We run press lines around the clock and repair our own machines. Sheet blanks are still carried from press to press by hand, and we want a six-axis press-tending arm, with its boom, on a steel pedestal of its own.

1. 300 machines a year.
2. Reach of at least 2.2 m from the centre of the arm's foot to the wrist centre.
3. The arm swivels 180° each way. A mechanical stop must catch it at full speed if the control fails.
4. Load: 120 kg at the flange, tool included; or, on the boom, one oiled steel blank of up to 20 kg and 1,500 x 400 x 4 mm. Never both.
5. Tool flange to ISO 9409-1-125-6-M10.
6. Half a turn with a blank in 2.5 s, six blanks a minute, placed again within 0.5 mm.
7. The arm's foot stands 2.0 to 2.2 m above the floor, to suit the press openings.
8. The pedestal stands on a plot of 2.0 x 3.1 m and takes M20 floor anchors. A cart lane 450 mm deep and 1.5 m high runs under the machine's front edge and must stay clear.
9. Run, hold and stop buttons at both front corners, 1.0 to 1.3 m above the floor.
10. Supply: 400 V from a separate cabinet, through two round connectors of shell size 36, and air at 6 bar in 12 mm tube.
11. Oil mist and scale dust: IP54 for motors, gears and boxes.
12. Reducers last 5,000 h. Two fitters can change any motor, or the moving cable bundle, with the arm still on its pedestal.
13. At most 3 t complete.

The builder is a general machine works. It keeps no permanent moulds or press dies for such numbers, and it assembles with one crane.

**Design reasoning**

**What the load asks of the shoulder**

I divide the reach into 400 mm from the swivel axis to the shoulder, 900 of lower arm and 1,120 of forearm: 2,420 to the wrist centre. The flange lies 275 further out. At full stretch 120 kg gives 120 x 9.81 x 2.295 = 2,700 N m at the shoulder. The arm's own weight adds an estimated 3,400, so 6,100 N m must be held for good.

A spring balancer could take part of that, but it is one more wearing part for the buyer's fitters. A 48 N m motor through a 193:1 reducer gives 0.8 x 193 x 48 = 7,400 N m. The reducer bears 6,740 for 6,000 h. That is enough, so there is no balancer.

**Keeping weight off the far end**

The three wrist motors could sit at the wrist. Moving their 22.5 kg from 0.6 to 2.0 m costs 310 N m, half of the shoulder's margin, and takes their leads across the rolling joint. They stand behind the elbow instead and drive three concentric shafts through the forearm. The elbow motor is set 120 mm off its axis to let those shafts pass.

The roll reducer could turn the whole forearm from the elbow. The valves and hoses on the forearm would then turn too, so it sits at the forearm's front end.

Elbow housing, forearm and tilting housing are aluminium A356. Turret, lower arm and wrist body are ductile iron, and the base is cast iron. The forearm tube, 176 across with a 9 mm wall, has a section modulus of 188,000 mm³. The elbow's peak of 12,250 N m stresses it to 65 MPa.

**Six drives from two motors**

Axes 1 to 3 share one motor and axes 4 to 6 a smaller one, so the buyer stocks two. All reducers are bought cycloidal units.

- Swivel: the stretched arm with a blank has about 1,800 kg m² (estimate). Half a turn in 2.5 s at 110°/s leaves 0.86 s for each ramp, which asks 4,000 N m. Over a 10 s cycle that is a mean of about 2,900. Rated 4,090, peak 7,840.
- Shoulder: 6,100 asked, 6,740 rated, 12,250 peak.
- Elbow: an estimated 3,560 asked, 6,460 rated.
- Roll and bend: boom and blank ask about 560; rated 710 and 640.
- Twist: rated 380, so 120 kg may sit 380 / 1,177 = 0.32 m off the axis.

The spur gears lie on the fast side of the reducers. The swivel pair's 0.3 mm of play at 177 mm radius is divided by 35.6 and comes to 0.13 mm at the flange and 0.19 mm at the middle of the blank.

Twelve M16 screws join the lower arm to the shoulder's reducer, and twelve more to the elbow's. At 94 kN each and a friction of 0.15 they hold 169 kN. The peak torque asks 12,250 / 0.092 = 133 kN. The sixteen M12 between the elbow's reducer and its aluminium housing fall short: at 33 kN each they hold 80 kN, and the peak asks 12,250 / 0.152 = 81. Either steel thread inserts and a higher torque, or a lower peak in the elbow's amplifier, must be worked out.

**A full circle with a hard stop**

A fixed stop would take its own width out of the 360°. Here a pawl under the turret swings 40° either way. The dog on the base pushes it over, then traps its head against a pocket wall 3° past each end of the range. The dog is a soft 45 mm pin that takes the 3.3 kJ of an overrun with a blank by bending about 30° (estimate). The 4 mm of iron that closes its seat below is then drilled through, and the dog is driven out from there and changed. It stands in the closed space between base and turret, so the arm must first be craned off and the two parted.

A motor on the swivel axis would force the cables into a loop outside. The motor stands 216 mm off the axis instead, and power, signal and air rise through a 96 mm bore in the middle.

**A pedestal that leaves the lane open**

Legs at the front edge would stand in the cart lane. I set them 620 mm back and carry the arm on the overhanging top, with a gusset at each front leg. The guard is the foremost thing behind the lane, which leaves 509 mm of depth. The gussets leave about 1,650 mm of height.

Buttons on the front legs would lie some 550 mm behind the machine's front edge, and an operator would reach for them across the cart lane. Both stations therefore hang ahead of it, each on a 60 x 60 x 5 hollow section that is welded to the front beam 100 mm from its end. They stand out 133 mm and end within 980 mm of the swivel axis; at the presses the boom points outward from a wrist more than 1,800 mm away. Their leads cross the lane close under the beams, 1,855 mm up.

With the arm stretched forward, about 12 kN m acts at the front legs. Two 200 x 200 x 5 beams, of 247,000 mm³ each, carry it at 24 MPa before any shock.

The frame is sawn hollow section and laser-cut plate, welded. The plasma-cut mounting plate is milled from 35 to 33 mm and its dowel holes are reamed after welding, because welding would pull a finished face out of flat.

**Holding a long, oily blank**

Four 100 mm suction cups sit in one row on a slotted aluminium boom, with the vacuum led through the boom's bore. Together they bear 1,400 N of pull and 840 N of shear. The blank weighs 196 N. At full swivel speed it pulls sideways with 20 x 3.94 x 1.92² = 290 N, and 340 N with the ramp added. One row suits long narrow blanks only; wide ones need cross arms in the boom's slots.

**Making 300 a year without hard tooling**

The seven large housings are sand castings with cores, 1.5° of draft and about 4 mm of stock on machined faces. Spur gears are hobbed from 16MnCr5 and case-hardened, and an outside grinder finishes the flanks. Shafts are turned from 42CrMo4. Brackets and hub covers are laser-cut sheet and plate; the wrist's two covers are machined from aluminium. Motors, reducers, mitre gears, bearings, seals, cups and valves are bought.

**Cables that come off in one piece**

One 54 mm conduit runs from a box on the turret to a hood above the elbow, with a plug at each end. It slides in a swivelling guide on the lower arm and is gripped by a second one behind the elbow. A long spring draws its loop back. The gland is split and both guides open, so the conduit comes off whole.

**Putting it together and taking it apart**

The swivel reducer, turret and base are joined first and craned onto two pins on the pedestal. Shoulder drive, lower arm and elbow follow. The wrist is built on a bench and pushed onto the shafts' splines.

Every pinion is smaller than its motor's pilot bore, so each motor comes straight out of its seat with its pinion. The shoulder motor brings its input gear, and the twist motor its long shaft, which needs about 1.1 m of free room behind the motor. The brakes are in the motors, so the arm must be propped first. Two bolted struts, turret to lower arm and lower arm to elbow housing, must hold both joints meanwhile, with the wrist left hanging; their size has to be worked out.

**Check against the brief**

1. 300 a year: met, with no permanent moulds or dies.
2. Reach: met, 2,420 mm.
3. Swivel: met, 180° each way. The stop is not yet met and is to be tested: 3.3 kJ is the arm with a blank, and the spinning rotor and centre gear, 120 kg at the flange or a motor that still drives bring more. Dog, pawl and pocket must be sized for all of these at once, which may load base and turret harder.
4. Load: either one is met within rated torque, with the 120 kg centred at the flange. Both together would ask an estimated 7,630 N m of the shoulder, over its rating, and are not allowed.
5. Flange: met, six M10 on a 125 mm circle round an 80 mm recess.
6. Half turn and six a minute: met by calculation, to be tested. Two half turns take 5 s and the strokes down and up about 3.7, which leaves 1.3 of the 10 s for the cups. Placing within 0.5 mm: to be tested.
7. Foot height: met, 2,108 mm.
8. Plot: met, 1,740 x 2,933 mm over foot plates, side post and button stations. Lane: met, 509 mm deep and about 1,650 high.
9. Buttons: met, 1,146 to 1,218 mm high, at both front corners and ahead of the lane. Whoever presses them stands within the arm's reach: the buyer must still be asked what fence or scanner keeps people clear while it runs.
10. Supply: met, by two sockets of shell size 36 and a push-in union for 12 mm tube on the base.
11. IP54: to be tested. The cable way through the base is open and drains.
12. Reducer life: met by calculation, 6,000 h at rated torque. Conduit change: met. Motor change: not yet met, for want of the struts that hold the arm.
13. Mass: met, about 2,400 kg by estimate, to be weighed.

Besides the elbow joint, two weak spots remain. The main motor's 48 N m asks 17.4 kPa of shear in an air gap 129.4 across and 105 long. That is high for a 180 mm frame, so a many-pole motor is ordered, and its rating must still be proved. The conduit bends tighter than three diameters at the ends of the shoulder's range, and it is pulled taut when the elbow folds back past about 125°. Programs must keep out of those corners. A torn conduit could bare 400 V, so locked axis limits in the control bar them as well. The elbow folds back no further than 120°, and the shoulder stops where the conduit still keeps its three diameters; its two end angles are measured on the first arm, moved slowly, and all these limits are locked in every arm's control before its first run.

Not yet in the model that follows:

- Stronger stop, struts with their threads, a firmer elbow joint or its lower peak: no release without them.
- Axis limits: the model's elbow still folds to 150° and its shoulder runs its full range; needed only before the first run.

design.py (build123d, millimetres) builds the pieces and their assembly, and ends with product, the parts list, where each made piece names the folder of its shop programs. Its other words: bodies: what moves as one, the first standing still; joins: how the copies of a body hold; joints: a tree, each at 0 in the pose drawn; couples: gears, screws, belts and cables; followers: pushed along until they touch; cables: drawn only; order: each copy with the way it comes from, and how far; show: about six seconds of the product at work; stands: false if it is held, hung or bolted down; mounted: what a wall, door or bench holds; pushed: stays until it is moved on; yearly: how many are made in a year; spec: the ratings, loads, sizes and flows of such a product; drives: what moves each axis; tools: tool points with their payload. Part 1 of 5:

FILE: design.py
"""Six-axis press-tending arm of the 120 kg class, with its boom, on a welded steel pedestal."""

import contextlib
import functools
import math
from collections import defaultdict, namedtuple

from build123d import *


# ---------------------------------------------------------------- axes
# In each link's frame X points forward, Y to the robot's left and Z up.
SHOULDER_X, SHOULDER_Z = 400, 540
ARM_LENGTH, FOREARM_LENGTH, HAND_LENGTH = 900, 1120, 275
SWIVEL, LEAN, RISE, BEND, TWIST = -12, 19.5, 8, 100, 15
X, Y, Z = Vector(1, 0, 0), Vector(0, 1, 0), Vector(0, 0, 1)

# ---------------------------------------------------------------- standard sizes
Thread = namedtuple("Thread", "pitch drill clear head key")  # ISO 261 coarse threads, ISO 4762 heads
METRIC = {3: Thread(0.5, 2.5, 3.4, 5.5, 2.5), 4: Thread(0.7, 3.3, 4.5, 7, 3), 5: Thread(0.8, 4.2, 5.5, 8.5, 4), 6: Thread(1, 5, 6.6, 10, 5),
          8: Thread(1.25, 6.8, 9, 13, 6), 10: Thread(1.5, 8.5, 11, 16, 8), 12: Thread(1.75, 10.2, 13.5, 18, 10),
          16: Thread(2, 14, 17.5, 24, 14), 20: Thread(2.5, 17.5, 22, 30, 17)}
SPOT_FACE = {5: 9.5, 6: 11, 8: 15, 10: 18, 12: 22, 16: 28, 20: 42}
SUNK_HEAD, COUNTERSINK = 11.2, 11.3  # ISO 10642 M5
BUTTON_HEAD = (10.5, 3.3, 4)  # ISO 7380 M6: diameter, height, key
Port = namedtuple("Port", "d pitch drill")
GREASE_PORT, G14, G38, BULKHEAD = Port(10, 1, 9), Port(13.157, 1.337, 11.8), Port(16.662, 1.337, 15.25), Port(22, 1.5, 20.5)
BEARINGS = {6000: (10, 26, 8), 6901: (12, 24, 6), 6902: (15, 28, 7), 6903: (17, 30, 7), 6203: (17, 40, 12), 6804: (20, 32, 7), 6205: (25, 52, 15),
            16006: (30, 55, 9), 6908: (40, 62, 12), 6909: (45, 68, 12), 6009: (45, 75, 16), 6910: (50, 72, 12), 6812: (60, 78, 10),
            6815: (75, 95, 10), 6838: (190, 240, 24)}  # all of clearance C3
JOURNAL = {number: bore + 0.01 for number, (bore, _, _) in BEARINGS.items()}  # k5
SEAT = {number: outside - 0.01 for number, (_, outside, _) in BEARINGS.items()}  # K7
FREE_SEAT = {number: outside + 0.02 for number, (_, outside, _) in BEARINGS.items()}  # G7: the outer ring slides in by hand
Circlip = namedtuple("Circlip", "d t groove slot width lug")
CUP_CLIP, SLEEVE_CLIP = Circlip(72, 2.5, 75, 2.65, 6.4, 7.8), Circlip(40, 1.75, 42.5, 1.85, 3.9, 5.8)  # DIN 472
GEAR_CLIP = Circlip(50, 2, 47, 2.15, 5.1, 6.9)  # DIN 471
TUBE_SEAL, SHAFT_SEAL, SUPPORT_SEAL = (120, 150, 12), (58, 75, 8), (72, 90, 8)  # DIN 3760 A
Key = namedtuple("Key", "w h length sunk")  # DIN 6885 A
MAIN_KEY, WRIST_KEY, GEAR_KEY = Key(10, 8, 50, 5), Key(8, 7, 32, 4), Key(10, 8, 28, 5)
BEND_KEY, TWIST_KEY, SMALL_KEY = Key(5, 5, 16, 3), Key(5, 5, 20, 3), Key(5, 5, 14, 3)
DiamondPin = namedtuple("DiamondPin", "d length sunk tight head play")  # tight: its shank over d; play: its lands under the head's hole
CLOCK_PIN, COVER_PIN = DiamondPin(8, 20, 10, 0.02, 8, 0.02), DiamondPin(6, 16, 8, 0.02, 6, 0.04)
PLATE_PIN = DiamondPin(6, 20, 10, 0.02, 5, 0.04)  # its shank can't work out through the motor plate's open hole
CLOCK_HOLE, CLOCK_SOCKET = (CLOCK_PIN.d, CLOCK_PIN.sunk), (8.1, 11)  # a diamond pin, pressed into the first, clocks each flange on its pilot
ZERO_HOLE = (6, 8)  # one in each link of a joint: the two pins of the mastering gauge enter them at the axis's zero
TURRET_EYE, LINK_EYE = (20, 34), (12, 22)  # threads for DIN 580 eye bolts, which bear 1,200 and 340 kg each
STOCK, DRAFT = 4, 1.5  # of the castings
PLAY, TIGHT = 0.05, 0.04  # a pilot under its bore; a press fit over it
WIDE_PLAY, GLUED = 0.2, 0.1  # a pilot at the swivel's large diameters; a seat for retaining compound
STEP = 0.5  # lead-in of turned pieces

# ---------------------------------------------------------------- bought drives, all inner sizes
Stator = namedtuple("Stator", "outside bore start end winding")  # the stack, from the flange's face; winding: how far the coils stand out at each end
MAIN_STATOR, WRIST_STATOR = Stator(166, 130, 23, 128, 7), Stator(84, 48.7, 29, 108.5, 14)  # the first has many poles and a coil on each tooth
AIR_GAP, STACK_RIM, WINDING_ROOM, ROTOR_RIM, ROTOR_WEB = 0.6, 2.5, 2, 9, 20  # the main motor's magnets sit on a rim that a web carries
Motor = namedtuple("Motor", "square flange body cap length pilot pcd screw shaft reach key end_screw plug torque peak rpm stator")  # body, length: from the flange
MAIN_MOTOR = Motor(180, 22, 190, 112, 290, 114.3, 200, 12, 35, 79, MAIN_KEY, 12, 40, 48, 120, 3000, MAIN_STATOR)
WRIST_MOTOR = Motor(100, 12, 175, 84, 240, 95, 115, 6, 24, 45, WRIST_KEY, 8, 23, 8, 24, 5000, WRIST_STATOR)
SHAFT_SHOULDER, SIGNAL_PLUG, SOCKET_H, PLUG_H = 5, 23, 16, 64  # ahead of a motor's flange; the encoder's M23 plug; a plug's thread and its end
END_WASHERS = {12: (44, 6), 8: (28, 5), 6: (22, 3)}  # hardened to 45 HRC: each spans its gear's bore under more than twice its screw's pull
FOOT_WASHER, FOREARM_WASHER = (21, 37, 4), (13, 24, 3)  # EN 14399-6
# A reducer's z runs from its output face inward. flange: diameter, from, to. case: count, size and circle of the flange's screws; out: size, circle, angles.
# limit: the N m that it bears in starting and stopping. nose, rear: number and z of the input's ball bearings in the carrier and in the case's lid.
# face: circle and cord of the O-ring that seals the output face round the carrier's bore; the twist's bore is capped.
Reducer = namedtuple("Reducer", "carrier body length flange bore sun case out race ratio limit nose rear face", defaults=((), (), ()))
GROUPS_OF_FOUR = tuple(g + a for g in (60, 180, 300) for a in (-30, -10, 10, 30))
GROUPS_OF_THREE = tuple(g + a for g in (60, 180, 300) for a in (-20, 0, 20))
SWIVEL_UNIT = Reducer(340, 380, 176, (440, 75, 115), 140, 160, (16, 12, 410), (16, 280, tuple(range(15, 360, 30))), 18, 35.6, 7840,
                      rear=(6838, 166, 194), face=(200, 4))
SHOULDER_UNIT = Reducer(245, 284, 125, (325, 30, 55), 50, 36, (16, 12, 304), (16, 184, GROUPS_OF_FOUR), 15, 193, 12250,
                        face=(142, 3))  # its input sits on the motor's shaft
ELBOW_UNIT = SHOULDER_UNIT._replace(ratio=81, nose=(6205, 8), rear=(6009, 118))
ROLL_UNIT = Reducer(172, 192, 80, (226, 24, 42), 56, 66, (12, 8, 209), (8, 150, tuple(22.5 * k for k in range(16))), 5, 81, 1500,
                    rear=(6812, 76, 88), face=(122, 3))
BEND_UNIT = Reducer(140, 170, 80, (210, 44, 62), 46, 30, (12, 8, 192), (10, 104, GROUPS_OF_THREE), 7, 81, 1500, (6909, 1), (6901, 74), (127, 2))
TWIST_UNIT = Reducer(118, 133, 65, (168, 16, 34), 26, 20, (12, 8, 151), (12, 56, tuple(range(30, 360, 60))), 5, 59, 1030, (6000, 6), (16006, 61))
RATED_SHARE, RATED_RPM = 0.4, 15  # a reducer lasts 6,000 h under this share of its limit at this output speed
ECCENTRIC, LOBES, PILOT_DEPTH, RUNNING = 1.5, 39, 4, 0.06
LID_WAYS = (60, 180, 300)  # angles of the holes that let grease through a lid
# Along a reducer, as parts of its length
CASE_SPAN, SEAL_SPAN, BEARING_SPANS, DISC_SPANS = (0.07, 0.9), (0.07, 0.14), ((0.16, 0.3), (0.63, 0.75)), ((0.33, 0.46), (0.47, 0.6))
POST_SPAN, PLANET_SPAN, LID_SPAN = (0.32, 0.61), (0.8, 0.92), (0.94, 1)
# The inputs: start, outside, inside
SWIVEL_INPUT = (141, [(160, 162.5), (200, 165.9), (190 - RUNNING, 218.1), (200, 220), (140 - PLAY, 234)], [(126, 234)])
SHOULDER_INPUT = (100, [(36, 115), (34, 127), (58, 206)], [(13.5, 132), (35, 206)])
ELBOW_INPUT = (8, [(25 - RUNNING, 23.1), (32, 100), (36, 115.3), (51, 117.9), (45 - RUNNING, 134.1), (51, 136), (35, 169)], [])
ROLL_INPUT = (64, [(66, 73.8), (68, 75.9), (60 - RUNNING, 98.1), (66, 100)], [(41, 72), (46, 100)])
BEND_INPUT = (-20, [(40, -1), (45 - RUNNING, 25.7), (49, 26.3), (24, 64), (30, 73.6), (12 - RUNNING, 80)], [])
TWIST_INPUT = (6, [(10 - RUNNING, 14.1), (14, 52), (20, 60), (34, 60.9), (30 - RUNNING, 70), (17, 92)], [])

# ---------------------------------------------------------------- gears and splines
# After hardening, the flanks of all spur gears are ground to ISO 1328 grade 5 by a gear grinder; the programs hob them to size
Teeth = namedtuple("Teeth", "module count backlash")
PINION_TEETH, CENTRE_TEETH, ELBOW_TEETH = Teeth(3, 26, 0.15), Teeth(3, 118, 0.15), Teeth(3, 54, 0.15)
# Both pinions pass through their motors' pilot bores, and the roll pinion passes the bend gear: each motor comes out with its pinion.
ROLL_PINION_TEETH, ROLL_TEETH, BEND_PINION_TEETH, BEND_TEETH = (Teeth(1.5, count, 0.1) for count in (55, 80, 60, 75))
SPUR_TEETH = Teeth(2, 33, 0.12)
ROLL_SPLINE, BEND_SPLINE, TWIST_SPLINE = Teeth(1, 48, 0), Teeth(0.8, 43, 0), Teeth(0.8, 27, 0)
Mitre = namedtuple("Mitre", "teeth width front hub collar back bore key")  # front and back: from the cones' apex
BEND_MITRE = Mitre(Teeth(3, 24, 0.2), 13, 30, 54, 46, 55, 40, BEND_KEY)
TWIST_MITRE = Mitre(Teeth(2.5, 18, 0.2), 9, 18.5, 28, 21, 41, 17, TWIST_KEY)
MITRE_END, MITRE_TAP = TWIST_MITRE.front + 0.5, (6, 15)  # the shaft ends short, so that the end screw clamps the gear against its shoulder


def tip(teeth):
    return teeth.module * (teeth.count + 2)


def spline_bore(teeth):
    return teeth.module * (teeth.count - 2)


def centres(a, b):
    return a.module * (a.count + b.count) / 2


def way(at, axis, x=None):
    """The place at a point whose z runs along axis."""
    return Plane(at, x or (Y if abs(axis.X) > 0.9 else X), axis).location


def circle(place, pcd, angles):
    """Places on a circle: at these angles, or so many at even steps."""
    angles = [360 * (k + 0.5) / angles for k in range(angles)] if isinstance(angles, int) else angles
    return [place * Rot(0, 0, a) * Pos(pcd / 2, 0) for a in angles]


def spots(place, points):
    return [place * Pos(*p) for p in points]


def moved(places, z):
    return [p * Pos(0, 0, z) for p in places]


FLIP = Rot(180, 0, 0)


def case_screws(unit, place, z):
    """The circle of a reducer's flange at its height z, facing the output side."""
    return [p * FLIP for p in circle(place * Pos(0, 0, z), unit.case[2], unit.case[0])]


def output_screws(unit, place, z):
    return [p * FLIP for p in circle(place * Pos(0, 0, z), *unit.out[1:])]


def case_dowel(unit, place, z):
    return place * Pos(unit.case[2] / 2, 0, z) * FLIP


def output_dowel(unit, place):
    """Midway between the carrier's last screw and its first."""
    _, pcd, angles = unit.out
    return circle(place, pcd, [(angles[0] + angles[-1] - 360) / 2])[0]


def motor_screws(motor, place, z=0):
    return circle(place * Pos(0, 0, z), motor.pcd, 4)


# ---------------------------------------------------------------- pedestal
PEDESTAL_H, PEDESTAL_W, FRONT_Y, BACK_Y = 2075, 1670, -430, 2295
LEG_W, LEG_D, LEG_WALL, LEG_Y = 200, 250, 6, 190
BEAM, BEAM_WALL, CORNER = 200, 5, 12
LEG_X, INNER_W, UNDERSIDE = (PEDESTAL_W - LEG_W) / 2, PEDESTAL_W - 2 * LEG_W, PEDESTAL_H - BEAM
CROSS_RAILS, SIDE_RAILS = (645, 1410), (840, 1410)  # heights of their middles
TOP_BEAMS, JOIST_X = (290, 920, 1560, BACK_Y - BEAM / 2), 300
FOOT_PLATE, ANCHORS, CAP_T = (260, 400, 20), (170, 330), 5  # the holes take the floor's M20 anchors
GUSSET_T, GUSSET = 15, [(0, 0), (-600, 0), (-600, -14), (-110, -195, 120), (-15, -580), (0, -580)]
MOUNT_PLATE, MOUNT_EARTH = (840, 990, 33), (270, 450)  # milled from 35 after welding
MOUNT_OPENING = 376  # between the joists: from below it gives the way to the trunks' clamp and the swivel's drain
STATION, STATION_Z, STATION_SCREWS, BUTTONS = (125, 215, 65), 1170, (-92, 92), (48, 14, -24)
HANGER, HANGER_Z = (60, 5, 8), (1060, 2055)  # holds a station ahead of the cart lane
SOCKET_BOX, SOCKET_Z, SOCKET_IN, SOCKET_SCREWS = (72, 110, 50), 950, 22, (-44, 44)
ROD_D, ROD_LENGTH, ROD_Y, ROD_Z, LUG_T, ROD_LUG_X = 25, 1440, 110, 125, 15, 700
PANEL, PANEL_X, PANEL_LUGS, APRON, LUG_REACH = (660, 790, 3), 25, (-225, 255), (520, 110, 3), 28
POST, POST_Y, POST_Z = (40, 3, 6), 1240, (820, 2290)

# ---------------------------------------------------------------- base
FOOT, FOOT_FLAT, FOOT_H, FOOT_SEAT = 820, 570, 42, 40
DRUM_R, DRUM_H, DRUM_WALL = 390, 288, 13
DECK_Z, DECK_UNDER, DECK_FACE = 165, 130, 404  # the swivel carrier's seat, its screws' heads and the face round it
DECK_RIBS, RIB_T, RIB_Z, RING_RIB = 8, 24, 70, (158, 180)  # under the deck, down to RIB_Z
FOOT_BOLTS = [(a * u, b * v) for u, v in ((250, 365), (365, 250)) for a in (1, -1) for b in (1, -1)]
DRAIN, BASE_DRAINS = 9, circle(Pos(0, 0, DECK_Z - 7), 600, (60, 120, 240, 300))
VENT, VENT_AT = 12, way((DRUM_R + 1, 0, 85), X)  # airs the hollow under the deck
FOOT_DOWELS, DOWEL, DOWEL_DEPTH, AIR_WAY = [(310, 310), (-310, -310)], (20, 45), 22, 6  # the last vents a blind seat
FOOT_PIN = DiamondPin(*DOWEL, DOWEL_DEPTH, TIGHT, DOWEL[0], 0.02)
SWIVEL_DRAIN = Pos(SWIVEL_UNIT.bore / 2, 0, DECK_UNDER) * FLIP  # the old grease leaves here, under the reducer
TUNNEL_X, TUNNEL_W, TUNNEL_H, WINDOW = -530, 320, 156, (256, 96, 12)
PLUG_PLATE, PLUG_FACE = (306, 140, 5), way((TUNNEL_X, 0, 76), -X, -Y)
PLUG_PLATE_SCREWS = [(x, y) for x in (-141, 0, 141) for y in (-60, 60)]
BASE_PLUGS, BASE_PLUG, BASE_PLUG_FLANGE = [(-96, 0), (-28, 0)], 57, 64  # MIL-DTL-5015, shell 36
BASE_PLUG_SCREWS, EARTH_AT, LUG = [(x, y) for x in (-24.6, 24.6) for y in (-24.6, 24.6)], (-62, 39), (10, 1, 8)  # the lug's width, thickness and reach
AIR_INLET, BATTERY_AT, BATTERY_SCREWS, BATTERY_WAY = (22, -26), (86, -30), [(-36, 0), (36, 0)], 7  # the holder covers the way of its leads
UNION_REACH, TUBE_GRIP = 23, 17  # of the air inlet behind the plate's face; of a tube in its socket
BASE_EARTHS = [Pos(-470, 50, TUNNEL_H - 22) * FLIP, Pos(-310, 310, FOOT_H)]  # bare spots for the supply's earth and for the strap to the pedestal
BOARD, BOARD_AT, BOARD_SCREWS, STANDOFF = (96, 50, 1.6), (72, 18), [(x, y) for x in (-43, 43) for y in (-20, 20)], 8
BOARD_HOLE, BOARD_IN, BOARD_OUT = 3.2, (30, 14), (-20, 14)  # the plugs of the battery and of the encoders
TRUNK_CLAMP, TRUNK_CLAMP_AT, TRUNK_CLAMP_SCREWS = (20, 104, 36), Pos(-164, 0, RIB_Z) * FLIP, [(0, -43), (0, 43)]  # under the ring rib
TRUNKS = ((26, 20), (16, -6), (12, -25))  # power, signal and air: diameter, and y in the clamp
TUBE_Z = 135
CABLE_TUBE = (0, [(TUBE_SEAL[0] - GLUED, 330)], [(114, 106, 8), (106, 322), (106, 114, 330)], 1)
LINER_FREE, LINER_TIGHT = CABLE_TUBE[2][1][0] - 0.5, CABLE_TUBE[2][1][0] + 0.1
TUBE_LINER = (0, [(LINER_FREE, 288), (LINER_FREE, LINER_TIGHT, 290), (LINER_TIGHT, 330), (118, 338)], [(102, 96, 8), (96, 328), (96, 108, 338)], 1)
# The swivel's stop: a dog on the base swings a pawl under the turret against a wall of its pocket, 3 degrees past each end of the range.
# The dog is a long soft pin. It takes the 3.3 kJ of an overrun at full speed by bending 30 degrees, under some 65 kN, and is then changed.
DOG_TURN, DOG_R, DOG_Z, DOG_HOLE, DOG_D = 10, 335, 168, (50, 80), 45
DOG_AT, DOG_CORED = Rot(0, 0, DOG_TURN) * Pos(DOG_R, 0, DOG_Z), 42
DOG_PAD, DOG_BOSS = (88, 84, 14, DOG_R + 4), (100, 124, 14, DOG_R + 3, 12)  # on the deck and under it, where it joins the drum and a rib
STOP_DOG = (-DOG_HOLE[1], [(DOG_HOLE[0] - GLUED, 0), (DOG_HOLE[0] - GLUED, DOG_D, 10), (DOG_D, 121)], [], 2)
# At the end of its swing the pawl's head lies squarely between the dog and the wall, so that the blow passes by its screw.
PAWL_HEAD, PAWL_EYE, PAWL_NECK = (92, 30, 112), 20, 13  # the head's middle, half length and blunt end; half widths
PAWL_SWING, PAWL_SUNK, PAWL_PILOT, PAWL_PLAY = 40, 16, 6, 0.5
PAWL_SCREW, PAWL_SCREW_HEAD, PAWL_THREAD = (20, 40, 16), (30, 14, 10), 22  # ISO 7379
PAWL_T = PAWL_SCREW[1] - PAWL_PILOT - PAWL_PLAY
SWIVEL_AT, BASE_ZERO = Pos(0, 0, DECK_Z), way((2 - DRUM_R, 0, DRUM_H - 20), -X)

# ---------------------------------------------------------------- turret
DISC_R, DISC_Z, PARTING_Z, SKIRT_R = 385, 292, 345, 228
GEAR_ROOM, GEAR_ROOM_Z, TURRET_DECK, SEAL_Z, SEAL_BOSS = 370, 428, 450, 456, 186  # inner sizes
SWIVEL_MOTOR_TURN, ELBOW_MOTOR_TURN = 115, 35
SWIVEL_MOTOR_AT = way((Rot(0, 0, SWIVEL_MOTOR_TURN) * Pos(centres(PINION_TEETH, CENTRE_TEETH), 0, 505)).position, Z, -X)
CENTRE_GEAR_Z, CENTRE_GEAR, CENTRE_WINDOWS, CENTRE_SCREWS = 385, (140, 24.5), (56, 255, 8), (165, 8)
HOUSING_R, HOUSING_Y, HOUSING_FRONT = 180, (-84, 108), 585
CHIN_OPENING = (238, 362, -62, 86)  # from x to x and y to y, under the disc
SHOULDER_AT = way((SHOULDER_X, -115, SHOULDER_Z), Y)
SHOULDER_MOTOR_AT, SHOULDER_WALL = way((SHOULDER_X, 96, SHOULDER_Z), Y, Z), 32  # the motor's pilot is bored through it, in line with the reducer's seat
RIM_ROOM, RIM_BORE, MAIN_SEAT_DEPTH, MOTOR_PAD = 336, 328, 42, (186, 186, 20)  # round a reducer's flange: cored, and faced
MOTOR_RECESS, SWIVEL_PAD, BRACKET_PAD = (194, 194, 24), 194, (76, 110, 34)  # the last: length, width, its middle from the bracket's bend
MOTOR_CORED, SEAL_CORED, NOSE_CORED, TUBE_CORED = 104, 128, 110, 106  # holes as cast
TURRET_RIB = (100, 24, (62, 455), (214, 535))  # x, thickness, and y, z of its foot and its peak
BACK_STOP = (165, -352, 70, 96, 305, 478)  # x, y, length, width, bottom, top
BOX_LUG, BOX_Y, BOX_SCREWS = (-115, 90, 300, 430), 422, [(x, z) for x in (-25, 25) for z in (-40, 40)]
BOX_FACE = way((BOX_LUG[0], BOX_Y, 365), Y, -X)
TURRET_BOX_W, TURRET_BOX_T = 124, 3
TURRET_BOX_SIDE = [(0, -125), (-26, -125), (-26, -10), (-80, -10), (-80, 230), (-52, 350), (0, 350)]
HARNESS_BLOCK, HARNESS_AT = (260, 260, 130), Pos(-230, 0, PARTING_Z + 3)  # the junction box on the disc's rear
HARNESS_FOOT, HARNESS_SCREWS = 18, [(x, y) for x in (-20, -90) for y in (-156, 156)]
BRACKET_Z, BRACKET_X, BRACKET_Y, BRACKET_SCREWS = 724, 392, -10, [(40, -30), (40, 30)]
CONDUIT_BRACKET, CONDUIT_X = (62, 160, 135, 130, 5), -90  # foot, height, shelf, width, thickness
BRACKET_AT = Pos(BRACKET_X, BRACKET_Y, BRACKET_Z)
SMALL_PAD, LARGE_PAD, PAD_SCREWS = (104, 42, 4), (140, 70, 4), [(-36, 0), (36, 0)]
TURRET_EYES, EYE_BOSS = circle(Pos(0, 0, PARTING_Z + 3), 640, (50, 143, 222, 305)), 60  # any two of the four bear the whole arm
TURRET_CLAMPS = circle(Pos(0, 0, PARTING_Z + 3), 640, (64, 156, 240, 325))  # M10, to hold the casting for machining
PAWL_AT, TURRET_ZERO = Rot(0, 0, DOG_TURN + 180) * Pos(256, 0, DISC_Z + PAWL_SUNK) * FLIP, way((-DISC_R, 0, DISC_Z + 30), -X)
TURRET_GREASE = [way((-60, -140, TURRET_DECK), Z), way((-150, 20, TURRET_DECK), Z)]
SHOULDER_GREASE = [way((SHOULDER_X + x, HOUSING_Y[1] - (SHOULDER_Z + z - PARTING_Z) * math.tan(math.radians(DRAFT)), SHOULDER_Z + z), Y)
                   for x, z in ((-40, -116), (-50, 112))]

# ---------------------------------------------------------------- lower arm: X across it, Z along it
ARM_Y, ARM_PARTING, ARM_WALL = (-315, -120), -262, 12
LOWER_HUB, UPPER_HUB, RELIEF_R = 152, 166, 200
ARM_OUTLINE = [(0, 0, LOWER_HUB), (-355, 30, 500), (125, 672, -85), (0, ARM_LENGTH, UPPER_HUB), (215, 720, 400), (-725, 240, -600)]
ELBOW_Y, HUB_GRIP, HUB_OPENING, HUB_FACE, HUB_WELL = -220, 25, 232, 336, (120, 10)
HUB_COVER, HUB_COVER_SCREWS, HUB_COVER_Y = (272, 3), (254, 6), -313
ARM_SHOULDER_AT, ARM_ELBOW_AT = way((0, SHOULDER_AT.position.Y, 0), Y), way((0, ELBOW_Y, ARM_LENGTH), Y)
ARM_COVERS = [way((0, HUB_COVER_Y, z), -Y) for z in (0, ARM_LENGTH)]
CONDUIT_D, GLAND_HOLE, HARNESS_PLUG = 54, 66, 72  # bore 48, of which the lines of axes 3 to 6 and of the tool fill half
GLAND = (-12, [(GLAND_HOLE - 0.4, 0), (70, 24)], [(CONDUIT_D, 8), (CONDUIT_D, 62, 24)], 1)
GLAND_FLANGE, GLAND_SCREWS = (68, 118, 5), [(x, y) for x in (-22, 22) for y in (-48, 48)]  # on top of the bracket
# Two gimballed guides carry the conduit, on the arm's back and behind the elbow's cable post
GUIDE_FOOT, GUIDE_SCREWS, GUIDE_STALK, GUIDE_H = (100, 50, 8), [(-38, 0), (38, 0)], (36, 40), 110
GUIDE_OUTSIDE, GUIDE_HALF, GUIDE_FORK, GUIDE_PIN = 76, 22, (30, 9), 10  # the ring's diameter and half length; the fork's width and thickness
SLIDE_BORE = CONDUIT_D + 3  # of the arm's ring; the elbow's grips the conduit's ribs
GUIDE_POSES = ((46, 26), (104, -31))  # how the conduit turns each fork and tips its ring
# The retractor is a long spring on the conduit, between the arm's guide and a collar: 12 N as drawn and 35 N when 780 have been drawn out
RETRACTOR, RETRACTOR_BOW, COLLAR = (65, 2.5, 1400), (220, 260, 40), (72, 18)  # diameter, wire, free length; radius, angle and roll of its bow

# ---------------------------------------------------------------- elbow housing and the wrist's motors
ELBOW_PARTING, ELBOW_RIM, ELBOW_SIDE, ELBOW_TOP = -80, -190, 72, 180
ELBOW_BACK, ELBOW_FRONT, NOSE = -135, 245, (205, 108, 112)  # the front block's back face, half width, half height
ELBOW_OUTLINE = [(-142, -ELBOW_TOP, 20), (218, -ELBOW_TOP, 120), (218, ELBOW_TOP, 60), (-142, ELBOW_TOP, 20)]
ELBOW_AT = way((0, ELBOW_Y, 0), Y)
ELBOW_MOTOR_AT = way((Rot(0, -ELBOW_MOTOR_TURN, 0) * Pos(centres(PINION_TEETH, ELBOW_TEETH), 62, 0)).position, Y, -X)
MOTOR_PLATE, MOTOR_PITCH = (144, 344, 30), centres(ROLL_PINION_TEETH, ROLL_TEETH)
MOTOR_PLATE_AT = way((ELBOW_BACK - MOTOR_PLATE[2], 0, 0), X)  # its z runs from the motors' flanges forward
MOTOR_PLATE_SCREWS = [(y, s * z) for y in (-64, 64) for s in (-1, 1) for z in (42, 100, 158)]
MOTOR_PLATE_DOWELS, MOTOR_SEAT_DEPTH, GEARS_WAY = [(64, 70), (-64, -70)], 6, 129  # the last is cored in the housing's back
CUP_BORE, CUP_COLLAR, SHRUNK = 82, (88, 3), 0.08  # the steel cup stays tight in the aluminium up to 100 C
WRIST_MOTORS = [way((0, s * MOTOR_PITCH, 0), -Z, X) for s in (1, -1, 0)]  # roll, bend, twist
FOREARM_SPIGOT, FOREARM_GRIP, FOREARM_BACK_FACE = (120, 8), 22, (188, 8)
FOREARM_FACE = way((ELBOW_FRONT, 0, 0), X)
FOREARM_SCREWS = [(a * u, b * v) for u, v in ((88, 60), (60, 88)) for a in (1, -1) for b in (1, -1)]
ELBOW_GREASE = [way((-60, ELBOW_SIDE, z), Y) for z in (-70, 70)]
ELBOW_EYE, ELBOW_ZERO, FOREARM_DOWEL = Pos(60, ELBOW_PARTING, ELBOW_TOP), Pos(0, ELBOW_PARTING, ELBOW_TOP), Rot(0, 0, 90) * Pos(90, 0)
TUBE_FOOT, TUBE_FOOT_SCREWS, TUBE_AT = (64, 130, 8), [(0, -50), (0, 50)], (124, -2)
BENT_TUBE = (50, 2.5, 228, 315, 75)  # diameter, wall, rise, run, radius of the bend
TUBE_SOCKET = (60, 60, 5, 135, 8)  # a hollow section: sides, wall, length, corner
GUIDE_BAR, GUIDE_BAR_Z = (374, 50, 12), 46  # welded to the socket's back
HOOD, HOOD_T, HOOD_BELOW = (100, 128, 140, 62), 2, 112  # depth, width, height, radius of the shoulder; its reach below the tube
HOOD_SKIRT, SLEEVE_D = 22, 40  # the side walls hang lower than the cheek; the wide sleeve is three of these side by side
DIVIDER_SCREWS = [way((x, HOOD[1], -80), Y) for x in (-30, 30)]
BOX_BRACKET_AT, BOX_BRACKET_T, BOX_BRACKET_R = way((95, ELBOW_SIDE, -90), X), 10, 12
BOX_BRACKET = [(0, 0), (150, 0), (190, -18), (370, -18), (370, -48), (255, -48), (255, -82), (150, -82), (70, -100), (24, -62), (0, -62)]
COUPLER_AT, COUPLER_SCREWS = (84, 0), [(0, -36), (0, -14)]
BOX_BRACKET_FOOT, BOX_BRACKET_SCREWS = (100, 62), [(43, -40), (81, -20)]
ELBOW_BOX, ELBOW_BOX_AT, ELBOW_BOX_SCREWS = (170, 76, 70), (285, -10), [(-70, -23), (70, -23)]  # the glands in its back lie above the bracket

# ---------------------------------------------------------------- forearm
FOREARM_R, FOREARM_WALL, FOREARM_FLANGE = 88, 9, (212, 34)
RING_X = -208  # the roll carrier's face, from the wrist's centre
ROLL_AT = way((FOREARM_LENGTH + RING_X, 0, 0), -X)
FOREARM_END, ROLL_SEAT_DEPTH = FOREARM_LENGTH + RING_X - ROLL_UNIT.flange[2], 34
ROOT_X, ROOT_CORED, ROOT_SEAT, ROOT_SEAL = ELBOW_FRONT - FOREARM_SPIGOT[1], 68, 12, 22  # the depths of the roll shaft's bearing and seal
FOREARM_ZERO = Pos(FOREARM_END - 12, 0, ROLL_UNIT.flange[0] / 2)
ROLL_GREASE = [Rot(0, 0, a) * way((ROLL_UNIT.flange[0] / 2, 0, sum(ROLL_UNIT.flange[1:]) / 2), X) for a in (240, 120)]  # in the reducer's case
VALVE_PAD, VALVE_SCREWS = (650, 108, 130, 60), [(x, y) for x in (-45, 0, 45) for y in (-16, 16)]  # x, height, length, width
VALVE_AT = Pos(VALVE_PAD[0], 0, VALVE_PAD[1])
BAND, BAND_LOCK, BANDS = (12, 0.8), (15, 34), (515, 560)  # DIN 3017 A: width and thickness; the worm's case; x of the two on the forearm
VALVE_BRACKET = (-110, 150, 30, 44, 122, 4)  # from x, to x, the foot's reach right and left, height, thickness
VALVE_FACE = way((0, VALVE_BRACKET[3], 0), Y, -X)
EJECTOR_AT, VALVE_BODY_AT, SERVICE_BOX_AT, AIR_UNIT_SCREWS, AIR_UNIT_T = (-118, 62), (-28, 84), (62, 40), [(0, -22), (0, 22)], 36

# ---------------------------------------------------------------- wrist
RING_R, RING_GRIP, NECK_R, HEAD_R, HEAD_Y = 100, 17, 49, 68, 52
BEND_AT, RING_BACK_FACE, RIM_FACE = way((0, -56, 0), -Y), (133, 8), 36
NECK_BORE, NECK_RECESS, NECK_SCREWS = 80, (104, 11), (92, 4)
SLEEVE_PILOT, SLEEVE_SCREWS, SLEEVE_GRIP = 50, (62, 4), 20
SPUR_PITCH, SPUR_Y, SPUR_BORE = centres(SPUR_TEETH, SPUR_TEETH), (86, 102), 16
TWIST_X = 2 * SPUR_PITCH
FLANGE_T = 32
TWIST_AT = way((HAND_LENGTH - FLANGE_T, 0, 0), -X)
DISC_PRONG, PRONG_Y, PRONG_R, BARREL_R = (115, -62), (56, 103), 67, 86
GEAR_POCKET, POCKET_Y, SUPPORT_Y, SLEEVE_POCKET = 102, 82, 66, 81
SIDE_COVER_T, SIDE_COVER_RELIEF = 16, (24, 14)
SIDE_COVER_SCREWS = [(c + 59 * math.cos(math.radians(a)), 59 * math.sin(math.radians(a))) for c, turn in ((0, 180), (TWIST_X, 0))
                     for a in (turn - 75, turn - 25, turn + 25, turn + 75)] + [(SPUR_PITCH, 59), (SPUR_PITCH, -59)]
SIDE_COVER_DOWELS = [(26, 59), (TWIST_X - 26, -59)]
SIDE_FACE = way((0, PRONG_Y[1], 0), Y)
TWIST_GREASE = [way((158, 0, s * BARREL_R), s * Z) for s in (1, -1)]
TWIST_DRAIN = Rot(0, 0, 90) * way((TWIST_UNIT.flange[0] / 2, 0, sum(TWIST_UNIT.flange[1:]) / 2), X)  # in the reducer's case, at its far end
BEND_GREASE = [way((0, 0, HEAD_R), Z), Rot(0, -50, 0) * way((0, 26, -HEAD_R), -Z)]
SPUR_GREASE = [way((x, sum(SPUR_Y) / 2 - 2, s * PRONG_R), s * Z) for x, s in ((88, 1), (54, -1))]  # the plug is on the underside
COVER_GREASE = [Pos(x, 0, 34) for x in (-50, 50)]  # of the bend reducer
WRIST_ZEROS = [Pos(RING_X + 8, 0, RING_R), Pos(0, 36, HEAD_R)]  # roll and bend
HAND_ZEROS = [Pos(0, 72, PRONG_R), Pos(195, 0, BARREL_R)]  # bend and twist
FLANGE_D, FLANGE_PCD, FLANGE_RECESS, FLANGE_GRIP = 160, 125, (80, 8), 11.5  # ISO 9409-1-125-6-M10; its own screws are sunk in the recess's floor
FLANGE_ZERO = way((0, FLANGE_D / 2, -20), Y)

# ---------------------------------------------------------------- turned pieces: start, outside, inside
PINION = (0, [(58, 87), (tip(PINION_TEETH), 117)], [(35, 75), (45, 117)])
ELBOW_GEAR, ELBOW_GEAR_Y = (0, [(62, 26), (tip(ELBOW_TEETH), 52)], [(35, 34), (45, 52)]), -84
# The thinnest runs at 3,000 rpm at most. A ring steadies its middle in the honed and greased bore of the next; together they whirl at 5,900.
# Roll and bend gear are pressed on their shafts' pilots, so that the far end of the shaft keeps each from tilting.
LongShaft = namedtuple("LongShaft", "start end spline d bore pilot")
ROLL_SHAFT, BEND_SHAFT = LongShaft(28, 838, ROLL_SPLINE, 55, 41, 50.5), LongShaft(-42, 885, BEND_SPLINE, 38, 28, 36.5)
TWIST_SHAFT = LongShaft(-83, 908, TWIST_SPLINE, 25, 15, 0)
SPLINE_LENGTH, SPLINE_RELIEF, SHAFT_PILOT, SET_SCREW = 26, 12, 30, 4
STEADY, STEADY_X = (24, BEND_SHAFT.bore - 0.1, 10), 408  # bore, outside, width
# The next six start from the wrist motors' flanges.
BEND_PINION = (5, [(42, 34), (tip(BEND_PINION_TEETH), 52), (42, 54)], [(24, 46), (32, 54)])
ROLL_PINION = (5, [(42, 57), (tip(ROLL_PINION_TEETH), 75)], [(24, 46), (32, 75)])
COUPLING = (5, [(37, 60), (32, 120)], [(24, 78), (spline_bore(TWIST_SPLINE), 120)])
CUP_BEARING = (12, 24)  # from and to; a circlip holds each of its rings
BEARING_CUP = (MOTOR_SEAT_DEPTH, [(CUP_COLLAR[0], MOTOR_SEAT_DEPTH + CUP_COLLAR[1]), (CUP_BORE + SHRUNK, 31)], [(66, CUP_BEARING[0]), (FREE_SEAT[6910], 31)])
BEND_GEAR = (5, [(JOURNAL[6910], CUP_BEARING[1]), (54, 34), (tip(BEND_TEETH), 52), (56, 57), (JOURNAL[6910], 69), (46, 191)],
             [(40, 63), (37, 121), (spline_bore(BEND_SPLINE), 161), (BEND_SHAFT.pilot, 191)])
ROLL_GEAR = (57, [(tip(ROLL_TEETH), 75), (76, 79), (60, 261)],
             [(FREE_SEAT[6910], 69), (66, 71), (52, 192), (spline_bore(ROLL_SPLINE), 231), (ROLL_SHAFT.pilot, 261)])
# The next starts from the forearm's root: a collar, the bearing's journal, the seal's track, and a cone that opens the lip.
# It is glued on a turned seat of the roll shaft, against a shoulder.
SEAL_SLEEVE = (-4, [(63, 0), (JOURNAL[6812], 10), (SHAFT_SEAL[0], 25), (SHAFT_SEAL[0], 56, 32)], [(52, 32)])
# The next three start from the wrist's centre.
NECK_SLEEVE = (-207, [(NECK_RECESS[0] - 1, -197), (NECK_BORE - PLAY, -160), (73, -55)], [(SEAT[6908], -195), (56, -67), (SEAT[6908], -55)])
BEND_STUB = (-258, [(46, -207), (JOURNAL[6908], -36)],
             [(spline_bore(BEND_SPLINE), -207), (spline_bore(BEND_SPLINE), FREE_SEAT[6804], -205), (FREE_SEAT[6804], -198), (26, -55), (SEAT[6903], -36)])
TWIST_STUB = (-228, [(30, -206), (23, -205), (JOURNAL[6804], -196), (JOURNAL[6804], 19.8, -195), (19.8, -55), (JOURNAL[6903], -MITRE_END)],
              [(spline_bore(TWIST_SPLINE), -208)])
# The next four start from the wrist's middle plane.
CROSS_SHOULDER = TWIST_MITRE.back + BEARINGS[6203][2]
# The sleeve has a cone that opens the seal's lip, and a hardened track that is smaller than the bearing's journal.
GEAR_SLEEVE = (35, [(SLEEVE_PILOT - PLAY, HEAD_Y), (SUPPORT_SEAL[0] - 2, SUPPORT_SEAL[0], 55), (SUPPORT_SEAL[0], SUPPORT_Y - STEP), (JOURNAL[6815], 76), (80, 80)],
               [(FREE_SEAT[6203], CROSS_SHOULDER), (34, 80)])
# The spur gear slides on by hand. The end screw draws the outer bearing on and clamps both, so that no force passes through the inner bearing's balls.
SPUR_END = PRONG_Y[1] + BEARINGS[6902][2]
CROSS_SHAFT = (MITRE_END, [(JOURNAL[6203], CROSS_SHOULDER), (22, SPUR_Y[0]), (SPUR_BORE - 0.02, SPUR_Y[1] - STEP),
                           (SPUR_BORE - 0.02, JOURNAL[6902], PRONG_Y[1] - STEP), (JOURNAL[6902], SPUR_END - STEP)], [])
SPUR_GEAR = (SPUR_Y[0], [(tip(SPUR_TEETH), SPUR_Y[1]), (23, PRONG_Y[1])], [(SPUR_BORE, PRONG_Y[1])])
IDLER = (75, [(JOURNAL[6902], POCKET_Y), (19, SPUR_Y[0]), (tip(SPUR_TEETH), SPUR_Y[1]), (19, 103), (JOURNAL[6902], 110)], [])
ROUND_COVER = (0, [(230, 12), (176, 22), (176, 140, 34)], [(170, 14), (162, 19), (162, 132, 29)], 1)
TOOL_FLANGE = (-FLANGE_T - PILOT_DEPTH, [(FLANGE_D, 0)], [(TWIST_UNIT.carrier, -FLANGE_T), (TWIST_UNIT.bore, -FLANGE_RECESS[1]), (FLANGE_RECESS[0], 0)], 1)
SPIGOT_HOLE = 25
TOOL_SPIGOT = (1 - FLANGE_RECESS[1], [(FLANGE_RECESS[0] - PLAY, 0), (SPIGOT_HOLE + TIGHT, 12)], [])

# ---------------------------------------------------------------- tool: its z runs out of the flange
TOOL_PLATE, TOOL_TUBE, TOOL_HOLES = (190, 190, 12), (100, 80, 4, 580), (70, 520, 6, 25)
TOOL_TUBE_CORNER, TOP_PLATE, TOP_PLATE_Y = 8, (200, 160, 12), 15
HOSE_WAY, HOSE_WAYS = 16, [(-70, 72), (70, 72)]  # through the top plate
BOOM_Z = TOOL_PLATE[2] + TOOL_TUBE[3] + TOP_PLATE[2]
BOOM, BOOM_LENGTH, BOOM_BORE, BOOM_BORE_Y, BOOM_CORES = 80, 1070, G38.drill, 17, [(x, y) for x in (-20, 20) for y in (-20, 20)]
BOOM_WALL, BOOM_CELL = 13, (7, 33.5)  # under the cleats' screws; side and place of the corners' cells
CUP_D, CUP_STEM, CUP_H, CUP_GIVE = 100, 74, 26, 7  # the lips stand 25 clear of the wrist's disc and 45 of the plates
CLEAT, CLEAT_FOOT_SCREWS, CLEAT_SCREWS = (56, 180, 76, 8), [(38, -22), (38, 22)], (70, 115, 160)
CUPS, BOOM_PORTS, BOOM_CAP_T, BORE_PLUG = (280, 520, 760, 1000), (120, 160), 5, 10  # the cups are on the far side
TOOL_VALVE_Z, TOOL_VALVE_SCREWS = 345, [(-34, 0), (34, 0)]

BOX_GRIP = 4  # under the screws of the bought boxes

# ================================================================ sketches and features
def shape(corners):
    """A face through corners (x, y) or (x, y, radius)."""
    points, edges, ends = [Vector(*c[:2]) for c in corners], [], []
    for k, corner in enumerate(corners):
        before, after = (points[k - 1] - points[k]).normalized(), (points[(k + 1) % len(points)] - points[k]).normalized()
        back = corner[2] / math.tan(math.radians(before.get_angle(after)) / 2) if corner[2:] else 0
        ends.append((points[k] + before * back, points[k] + after * back))
        if back:
            edges.append(Edge.make_tangent_arc(ends[k][0], -before, ends[k][1]))
    edges += [Edge.make_line(a[1], b[0]) for a, b in zip(ends, ends[1:] + ends[:1]) if (a[1] - b[0]).length > 1e-6]
    face = Face(Wire(edges))
    return face if face.normal_at().Z > 0 else -face


def mirrored(corners):
    """A face through these corners and their mirror images across X."""
    return shape(corners + [(x, -y, *radius) for x, y, *radius in corners[::-1]])


def rectangle(width, height, radius=0, x=0, y=0):
    return shape([(x + a * width / 2, y + b * height / 2, radius) for a, b in ((-1, -1), (1, -1), (1, 1), (-1, 1))])

def tangents(rounds, inset=0):
    """The straight runs of an outline that is wrapped anticlockwise round circles (x, y, radius); a negative radius is a hollow."""
    runs = []
    for (x0, y0, r0), (x1, y1, r1) in zip(rounds, rounds[1:] + rounds[:1]):
        turn = math.atan2(y1 - y0, x1 - x0) - math.acos((r0 - r1) / math.hypot(x1 - x0, y1 - y0))
        out = Vector(math.cos(turn), math.sin(turn))
        runs.append((Vector(x0, y0) + out * (r0 - inset), Vector(x1, y1) + out * (r1 - inset)))
    return runs


def wrapped(rounds, inset=0):
    runs = tangents(rounds, inset)
    face = Face(Wire([e for (a, b), (c, _) in zip(runs, runs[1:] + runs[:1])
                      for e in (Edge.make_line(a, b), Edge.make_tangent_arc(b, (b - a).normalized(), c))]))
    return face if face.normal_at().Z > 0 else -face


def disc(radius, x=0, y=0):
    return Face(Wire.make_circle(radius)).moved(Pos(x, y))


def drafted(plane, face, height, edge=0):
    """A face on the plane, drawn up (or down) with the foundry's draft and a rounded edge."""
    solid = Solid.extrude_taper(face, (0, 0, abs(height)), DRAFT)
    if edge:
        solid = solid.fillet(edge, solid.faces().sort_by(Axis.Z)[-1].edges())
    return (solid.mirror(Plane.XY) if height < 0 else solid).moved(plane.location)


def between(place, z0, z1):
    """What lies from z0 to z1 along a level place at the parting, less the foundry's draft above and below it; it trims a flange that is cast on edge."""
    lean, plane = 200 * math.tan(math.radians(DRAFT)), Plane(place.position, Plane(place).z_dir, Plane(place).z_dir.cross(Z))
    outline = shape([(z0, 0), (z0 + lean, -200), (z1 - lean, -200), (z1, 0), (z1 - lean, 200), (z0 + lean, 200)])
    return Solid.extrude(outline.moved(plane.location * Pos(0, 0, -300)), plane.z_dir * 600)


def section(corners):
    """A half section (radius, z) to revolve about Z."""
    return shape(corners).moved(Plane.XZ.location)


def steps(start, runs):
    """(radius, z) along runs (diameter, end) and cones (diameter, diameter, end)."""
    points = []
    for run in runs:
        points += [p for p in ((run[0] / 2, start), (run[-2] / 2, run[-1])) if p not in points[-1:]]
        start = run[-1]
    return points


def turned_corners(start, outside, inside, lead=STEP):
    """The half section of a turned piece, anticlockwise, with a lead-in on each square edge."""
    inner, end = steps(start, inside), outside[-1][-1]
    if not inner or inner[-1][1] < end:
        inner += [(0, inner[-1][1] if inner else start), (0, end)]
    points, corners = [Vector(*p) for p in steps(start, outside) + inner[::-1]], []
    for before, point, after in zip(points[-1:] + points, points, points[1:] + points[:1]):
        a, b = before - point, after - point
        size = min(lead, a.length / 3, b.length / 3) if point.X and abs(a.dot(b)) < 1e-6 and a.cross(b).Z < 0 else 0
        corners += [point + a.normalized() * size, point + b.normalized() * size] if size else [point]
    return [(p.X, p.Y) for p in corners]


def turned(*sizes):
    return section(turned_corners(*sizes))


def spun(corners, place=Location()):
    return Solid.revolve(section(corners), 360, Axis.Z).moved(place)


class Tapped(BasePartObject):
    """A blind tapped hole, down from its mouth, with the tap drill's point."""

    def __init__(self, size, depth):
        r, end = METRIC[size].drill / 2, depth + 3 * METRIC[size].pitch
        super().__init__(spun([(0, 0), (0, -end - r * math.tan(math.radians(20))), (r, -end), (r, -depth), (size / 2, -depth), (size / 2, 0)]),
                         mode=Mode.SUBTRACT)


class Drilled(BasePartObject):
    """A plain hole, down from its mouth; above lets it start on a rough face."""

    def __init__(self, diameter, depth, above=0):
        super().__init__(spun([(0, above), (0, -depth), (diameter / 2, -depth), (diameter / 2, above)]), mode=Mode.SUBTRACT)


class Reamed(BasePartObject):
    """A blind H7 hole, down from its mouth, with the drill's point."""

    def __init__(self, diameter, depth):
        r = diameter / 2
        super().__init__(spun([(0, 0), (0, -depth - r * math.tan(math.radians(31))), (r, -depth), (r, 0)]), mode=Mode.SUBTRACT)


class SpotFaced(BasePartObject):
    """A screw's clearance hole, down from the face that its head bears on, and the room for that head."""

    def __init__(self, size, depth, above):
        r, head = METRIC[size].clear / 2, SPOT_FACE[size] / 2
        super().__init__(spun([(0, above), (0, -depth), (r, -depth), (r, 0), (head, 0), (head, above)]), mode=Mode.SUBTRACT)


class Seat(BasePartObject):
    """An H7 bore with a lead-in, down from a machined face."""

    def __init__(self, diameter, depth, lead=1):
        r = diameter / 2
        super().__init__(spun([(0, 0), (0, -depth), (r, -depth), (r, -lead), (r + lead, 0)]), mode=Mode.SUBTRACT)


class Faced(BasePartObject):
    """What the mill takes off above a face."""

    def __init__(self, width, height, radius=0, above=20):
        super().__init__(Solid.extrude(rectangle(width, height, radius), (0, 0, above)), mode=Mode.SUBTRACT)


class BackFaced(BasePartObject):
    """What a side-and-face cutter takes off a flange, outside this diameter."""

    def __init__(self, diameter, width):
        super().__init__(spun([(diameter / 2, 0), (diameter, 0), (diameter, width), (diameter / 2, width)]), mode=Mode.SUBTRACT)


def flank(teeth, radius):
    """Half the angle of a tooth gap at this radius: 20 degree involute."""
    pitch, angle = teeth.module * teeth.count / 2, math.radians(20)
    roll = math.acos(min(1, pitch * math.cos(angle) / radius))
    return (math.pi * teeth.module / 2 + teeth.backlash) / (2 * pitch) + math.tan(roll) - roll - (math.tan(angle) - angle)


def polar(radius, angle):
    return Vector(radius * math.cos(angle), radius * math.sin(angle))


def tooth_gap(teeth):
    """The gap that the hob cuts on +X."""
    m, pitch = teeth.module, teeth.module * teeth.count / 2
    foot = max(pitch - 1.25 * m, pitch * math.cos(math.radians(20)))
    radii = (foot, pitch, pitch + 1.2 * m)
    left, right = ([polar(r, side * flank(teeth, r)) for r in radii] for side in (1, -1))
    root = [polar(pitch - 1.25 * m, side * flank(teeth, foot)) for side in (1, -1)]
    inner = [left[0], *(root if foot > pitch - 1.25 * m else []), right[0]]
    edges = [Edge.make_three_point_arc(*left), Edge.make_three_point_arc(*right), Edge.make_line(left[2], right[2]), *map(Edge.make_line, inner, inner[1:])]
    return Face(Wire(edges))


def tooth_gaps(teeth, z):
    gap = tooth_gap(teeth)
    return [gap.moved(Pos(0, 0, z) * Rot(0, 0, 360 * k / teeth.count)) for k in range(teeth.count)]


def spline_outline(teeth):
    """The broach's outline for the socket of a splined shaft."""
    m, pitch = teeth.module, teeth.module * teeth.count / 2
    side = [(r, flank(teeth._replace(backlash=-0.08), r)) for r in (pitch - 1.1 * m, pitch - 0.4 * m, pitch + 0.3 * m, pitch + 1.1 * m)]
    side = [(r, -a) for r, a in side[::-1]] + side
    return [tuple(polar(r, a + 2 * math.pi * k / teeth.count))[:2] for k in range(teeth.count) for r, a in side]


def spline_socket(teeth, z):
    return Face(Wire.make_polygon([(x, y, z) for x, y in spline_outline(teeth)]))


def keyway_top(bore, key):
    return bore / 2 + key.h - key.sunk + 0.3


def hub_keyway(bore, key, z):
    return rectangle(keyway_top(bore, key), key.w, 0, keyway_top(bore, key) / 2).moved(Pos(0, 0, z))


def key_place(shaft, key, z):
    """The floor of a keyway on the +X side of a shaft."""
    return way((shaft / 2 - key.sunk, 0, z), X, Z)


def key_outline(key):
    return rectangle(key.length, key.w, key.w / 2)


def bent_strip(points, thickness, radius):
    """The edge of a bent sheet whose middle runs through these points."""
    points, sides = [Vector(*p) for p in points], ([], [])
    runs = [(b - a).normalized() for a, b in zip(points, points[1:])]
    for point, a, b in zip(points, runs[:1] + runs, runs + runs[-1:]):
        out, turn = Z.cross(a + b) / (1 + a.dot(b)) * thickness / 2, a.cross(b).Z
        for side, sign in zip(sides, (1, -1)):
            side.append((*tuple(point + out * sign)[:2], 0 if abs(turn) < 1e-6 else radius + thickness * (turn * sign < 0)))
    return shape(sides[0] + sides[1][::-1])


def on_draft(plane, a, b, along, height):
    """The place on a drafted wall whose foot runs from a to b on the plane; its z points out of the wall and its x along it."""
    run, lean = (Vector(*b) - Vector(*a)).normalized(), math.radians(DRAFT)
    out = run.cross(Z)
    at = Vector(*a) + run * along + Z * height - out * abs(height) * math.tan(lean)
    return plane.location * way(at, out * math.cos(lean) + Z * math.copysign(math.sin(lean), height), run)


# ================================================================ pedestal
def hollow_section(width, height, wall, length, corner=CORNER):
    with BuildPart() as tube:
        with BuildSketch():
            RectangleRounded(width, height, corner)
            RectangleRounded(width - 2 * wall, height - 2 * wall, corner - wall, mode=Mode.SUBTRACT)
        extrude(amount=length)
    return tube.part


def plate(face, thickness, *holes):
    """A flat piece; holes: (diameter, points)."""
    with BuildPart() as flat:
        extrude(face, thickness)
        for diameter, points in holes:
            with Locations(*points):
                Drilled(diameter, 0, thickness)
    return flat.part


def make_rear_leg():
    return hollow_section(LEG_W, LEG_D, LEG_WALL, UNDERSIDE - FOOT_PLATE[2])


LEG_SCREWS = [way((0, -LEG_D / 2, SOCKET_Z + up - FOOT_PLATE[2]), -Y) for up in SOCKET_SCREWS]


def make_front_leg():
    with BuildPart() as leg:
        add(make_rear_leg())
        with Locations(*LEG_SCREWS):
            Drilled(5, LEG_WALL)
    return leg.part


SIDE_RAIL_LENGTH = BACK_Y - LEG_Y - 2 * LEG_D


def make_cross_rail():
    return hollow_section(BEAM, BEAM, BEAM_WALL, INNER_W)


def make_side_rail():
    return hollow_section(BEAM, BEAM, BEAM_WALL, SIDE_RAIL_LENGTH)


def make_side_beam():
    return hollow_section(BEAM, BEAM, BEAM_WALL, BACK_Y - FRONT_Y - BEAM - CAP_T)


def make_front_beam():
    return hollow_section(BEAM, BEAM, BEAM_WALL, PEDESTAL_W - 2 * CAP_T)


def make_joist():
    return hollow_section(BEAM, BEAM, BEAM_WALL, TOP_BEAMS[0] - FRONT_Y - 1.5 * BEAM)


def make_beam_cap():
    return plate(rectangle(BEAM - BEAM_WALL, BEAM - BEAM_WALL, CORNER - 2), CAP_T, (6, [(0, -80)]))  # the vent


def make_foot_plate():
    return plate(rectangle(*FOOT_PLATE[:2], 10), FOOT_PLATE[2],
                 (METRIC[20].clear + 2, [(a * ANCHORS[0] / 2, b * ANCHORS[1] / 2) for a in (1, -1) for b in (1, -1)]))


def make_gusset():
    return plate(shape(GUSSET), GUSSET_T)


MOUNT_DOWELS = spots(Pos(0, 0, MOUNT_PLATE[2]) * Rot(0, 0, -90), FOOT_DOWELS)


def make_mounting_plate():
    """The eight M20 are tapped right through before it is welded on."""
    width, depth, thickness = MOUNT_PLATE
    with BuildPart() as flat:
        add(plate(rectangle(width, depth, 20, 0, FRONT_Y + 8 + depth / 2), thickness, (20, FOOT_BOLTS), (MOUNT_OPENING, [(0, 0)])))
        with Locations(*MOUNT_DOWELS):
            Reamed(DOWEL[0], DOWEL_DEPTH)
            Drilled(AIR_WAY, thickness)
        with Locations((*MOUNT_EARTH, thickness)):
            Tapped(5, 10)
    return flat.part


def make_guard_rod():
    with BuildPart() as rod:
        Cylinder(ROD_D / 2, ROD_LENGTH)
    return rod.part


def make_rod_lug():
    return plate(shape([(-28, -28, 14), (LEG_Y - ROD_Y, -45), (LEG_Y - ROD_Y, 45), (-28, 28, 14)]), LUG_T, (ROD_D + 0.4, [(0, 0)]))


def make_panel_lug():
    return plate(shape([(-LUG_REACH, -28, 14), (LUG_REACH, -28, 14), (LUG_REACH, 28, 14), (-14, 75), (-LUG_REACH, 75)]), LUG_T, (ROD_D + 0.4, [(0, 0)]))


def make_guard_panel():
    return plate(rectangle(*PANEL[:2], 4, 0, PANEL[1] / 2), PANEL[2])


def make_guard_apron():
    return plate(rectangle(*APRON[:2], 4, 0, APRON[1] / 2), APRON[2])


def make_side_post():
    return hollow_section(POST[0], POST[0], POST[1], POST_Z[1] - POST_Z[0], POST[2])


def make_station_hanger():
    width, wall, corner = HANGER
    with BuildPart() as hanger:
        add(hollow_section(width, width, wall, HANGER_Z[1] - HANGER_Z[0], corner))
        with Locations(*[way((0, -width / 2, STATION_Z + up - HANGER_Z[0]), -Y) for up in STATION_SCREWS]):
            Drilled(5, wall)
    return hanger.part


# ================================================================ base
FOOT_OUTLINE = shape([(*tuple((Rot(0, 0, a) * Pos(FOOT / 2, s * FOOT_FLAT / 2)).position)[:2], 25) for a in range(0, 360, 90) for s in (-1, 1)])
FLOOR, TUNNEL_ROOM = Plane.XY.offset(-STOCK), rectangle(200, WINDOW[0] + 14, 12, TUNNEL_X + 122)


@functools.cache
def base_outside():
    inner = DRUM_R - DRUM_WALL
    with BuildPart() as base:
        add(drafted(FLOOR, FOOT_OUTLINE, FOOT_H + STOCK, 4))
        add(drafted(FLOOR, rectangle(220, TUNNEL_W, 8, TUNNEL_X - 6 + 110), TUNNEL_H + STOCK, 4))
        revolve(section([(0, -STOCK), (DRUM_R + 3, -STOCK), (DRUM_R - 3, DRUM_H, 4), (inner - 2, DRUM_H, 4), (inner - 5, DECK_Z - 7, 10),
                         (200, DECK_Z - 7, 5), (190, DECK_Z + PILOT_DEPTH + STOCK, 3), (0, DECK_Z + PILOT_DEPTH + STOCK)]))
        add(drafted(Plane.XY.offset(DECK_Z - 10), rectangle(*DOG_PAD).moved(Rot(0, 0, DOG_TURN)), DOG_Z - DECK_Z + 10, 3))
    return base.part


@functools.cache
def base_room():
    """The cored room under the deck, between its ribs, and the cables' tunnel."""
    inner, (r0, r1) = DRUM_R - DRUM_WALL, RING_RIB
    with BuildPart() as room:
        revolve(section([(0, -STOCK), (inner + 2, -STOCK), (inner - 2, DECK_Z - 23, 10), (r1 + 2, DECK_Z - 23, 12),
                         (r1, RIB_Z, 3), (r0, RIB_Z, 3), (r0 - 1.5, DECK_UNDER - 3, 2),
                         (TUBE_CORED / 2, DECK_UNDER - 3), (TUBE_CORED / 2 + 1.5, DECK_Z + PILOT_DEPTH + STOCK), (0, DECK_Z + PILOT_DEPTH + STOCK)]))
        add(drafted(FLOOR, TUNNEL_ROOM, TUNNEL_H - 18, 8))
        extrude(rectangle(*WINDOW).moved(PLUG_FACE * Pos(0, 0, 10)), -40)
        with PolarLocations(0, DECK_RIBS, 180 / DECK_RIBS):
            add(drafted(Plane.XY.offset(DECK_Z - 15), rectangle(218, RIB_T + 2, 5, 276), RIB_Z + 19 - DECK_Z, 3), mode=Mode.SUBTRACT)
        add(drafted(Plane.XY.offset(DECK_Z - 15), rectangle(*DOG_BOSS).moved(Rot(0, 0, DOG_TURN)), RIB_Z + 11 - DECK_Z, 3), mode=Mode.SUBTRACT)
        add(spun([(0, 0), (DOG_CORED / 2, 0), (DOG_CORED / 2 - 2, RIB_Z - DOG_Z), (0, RIB_Z - DOG_Z)], DOG_AT))
    return room.part
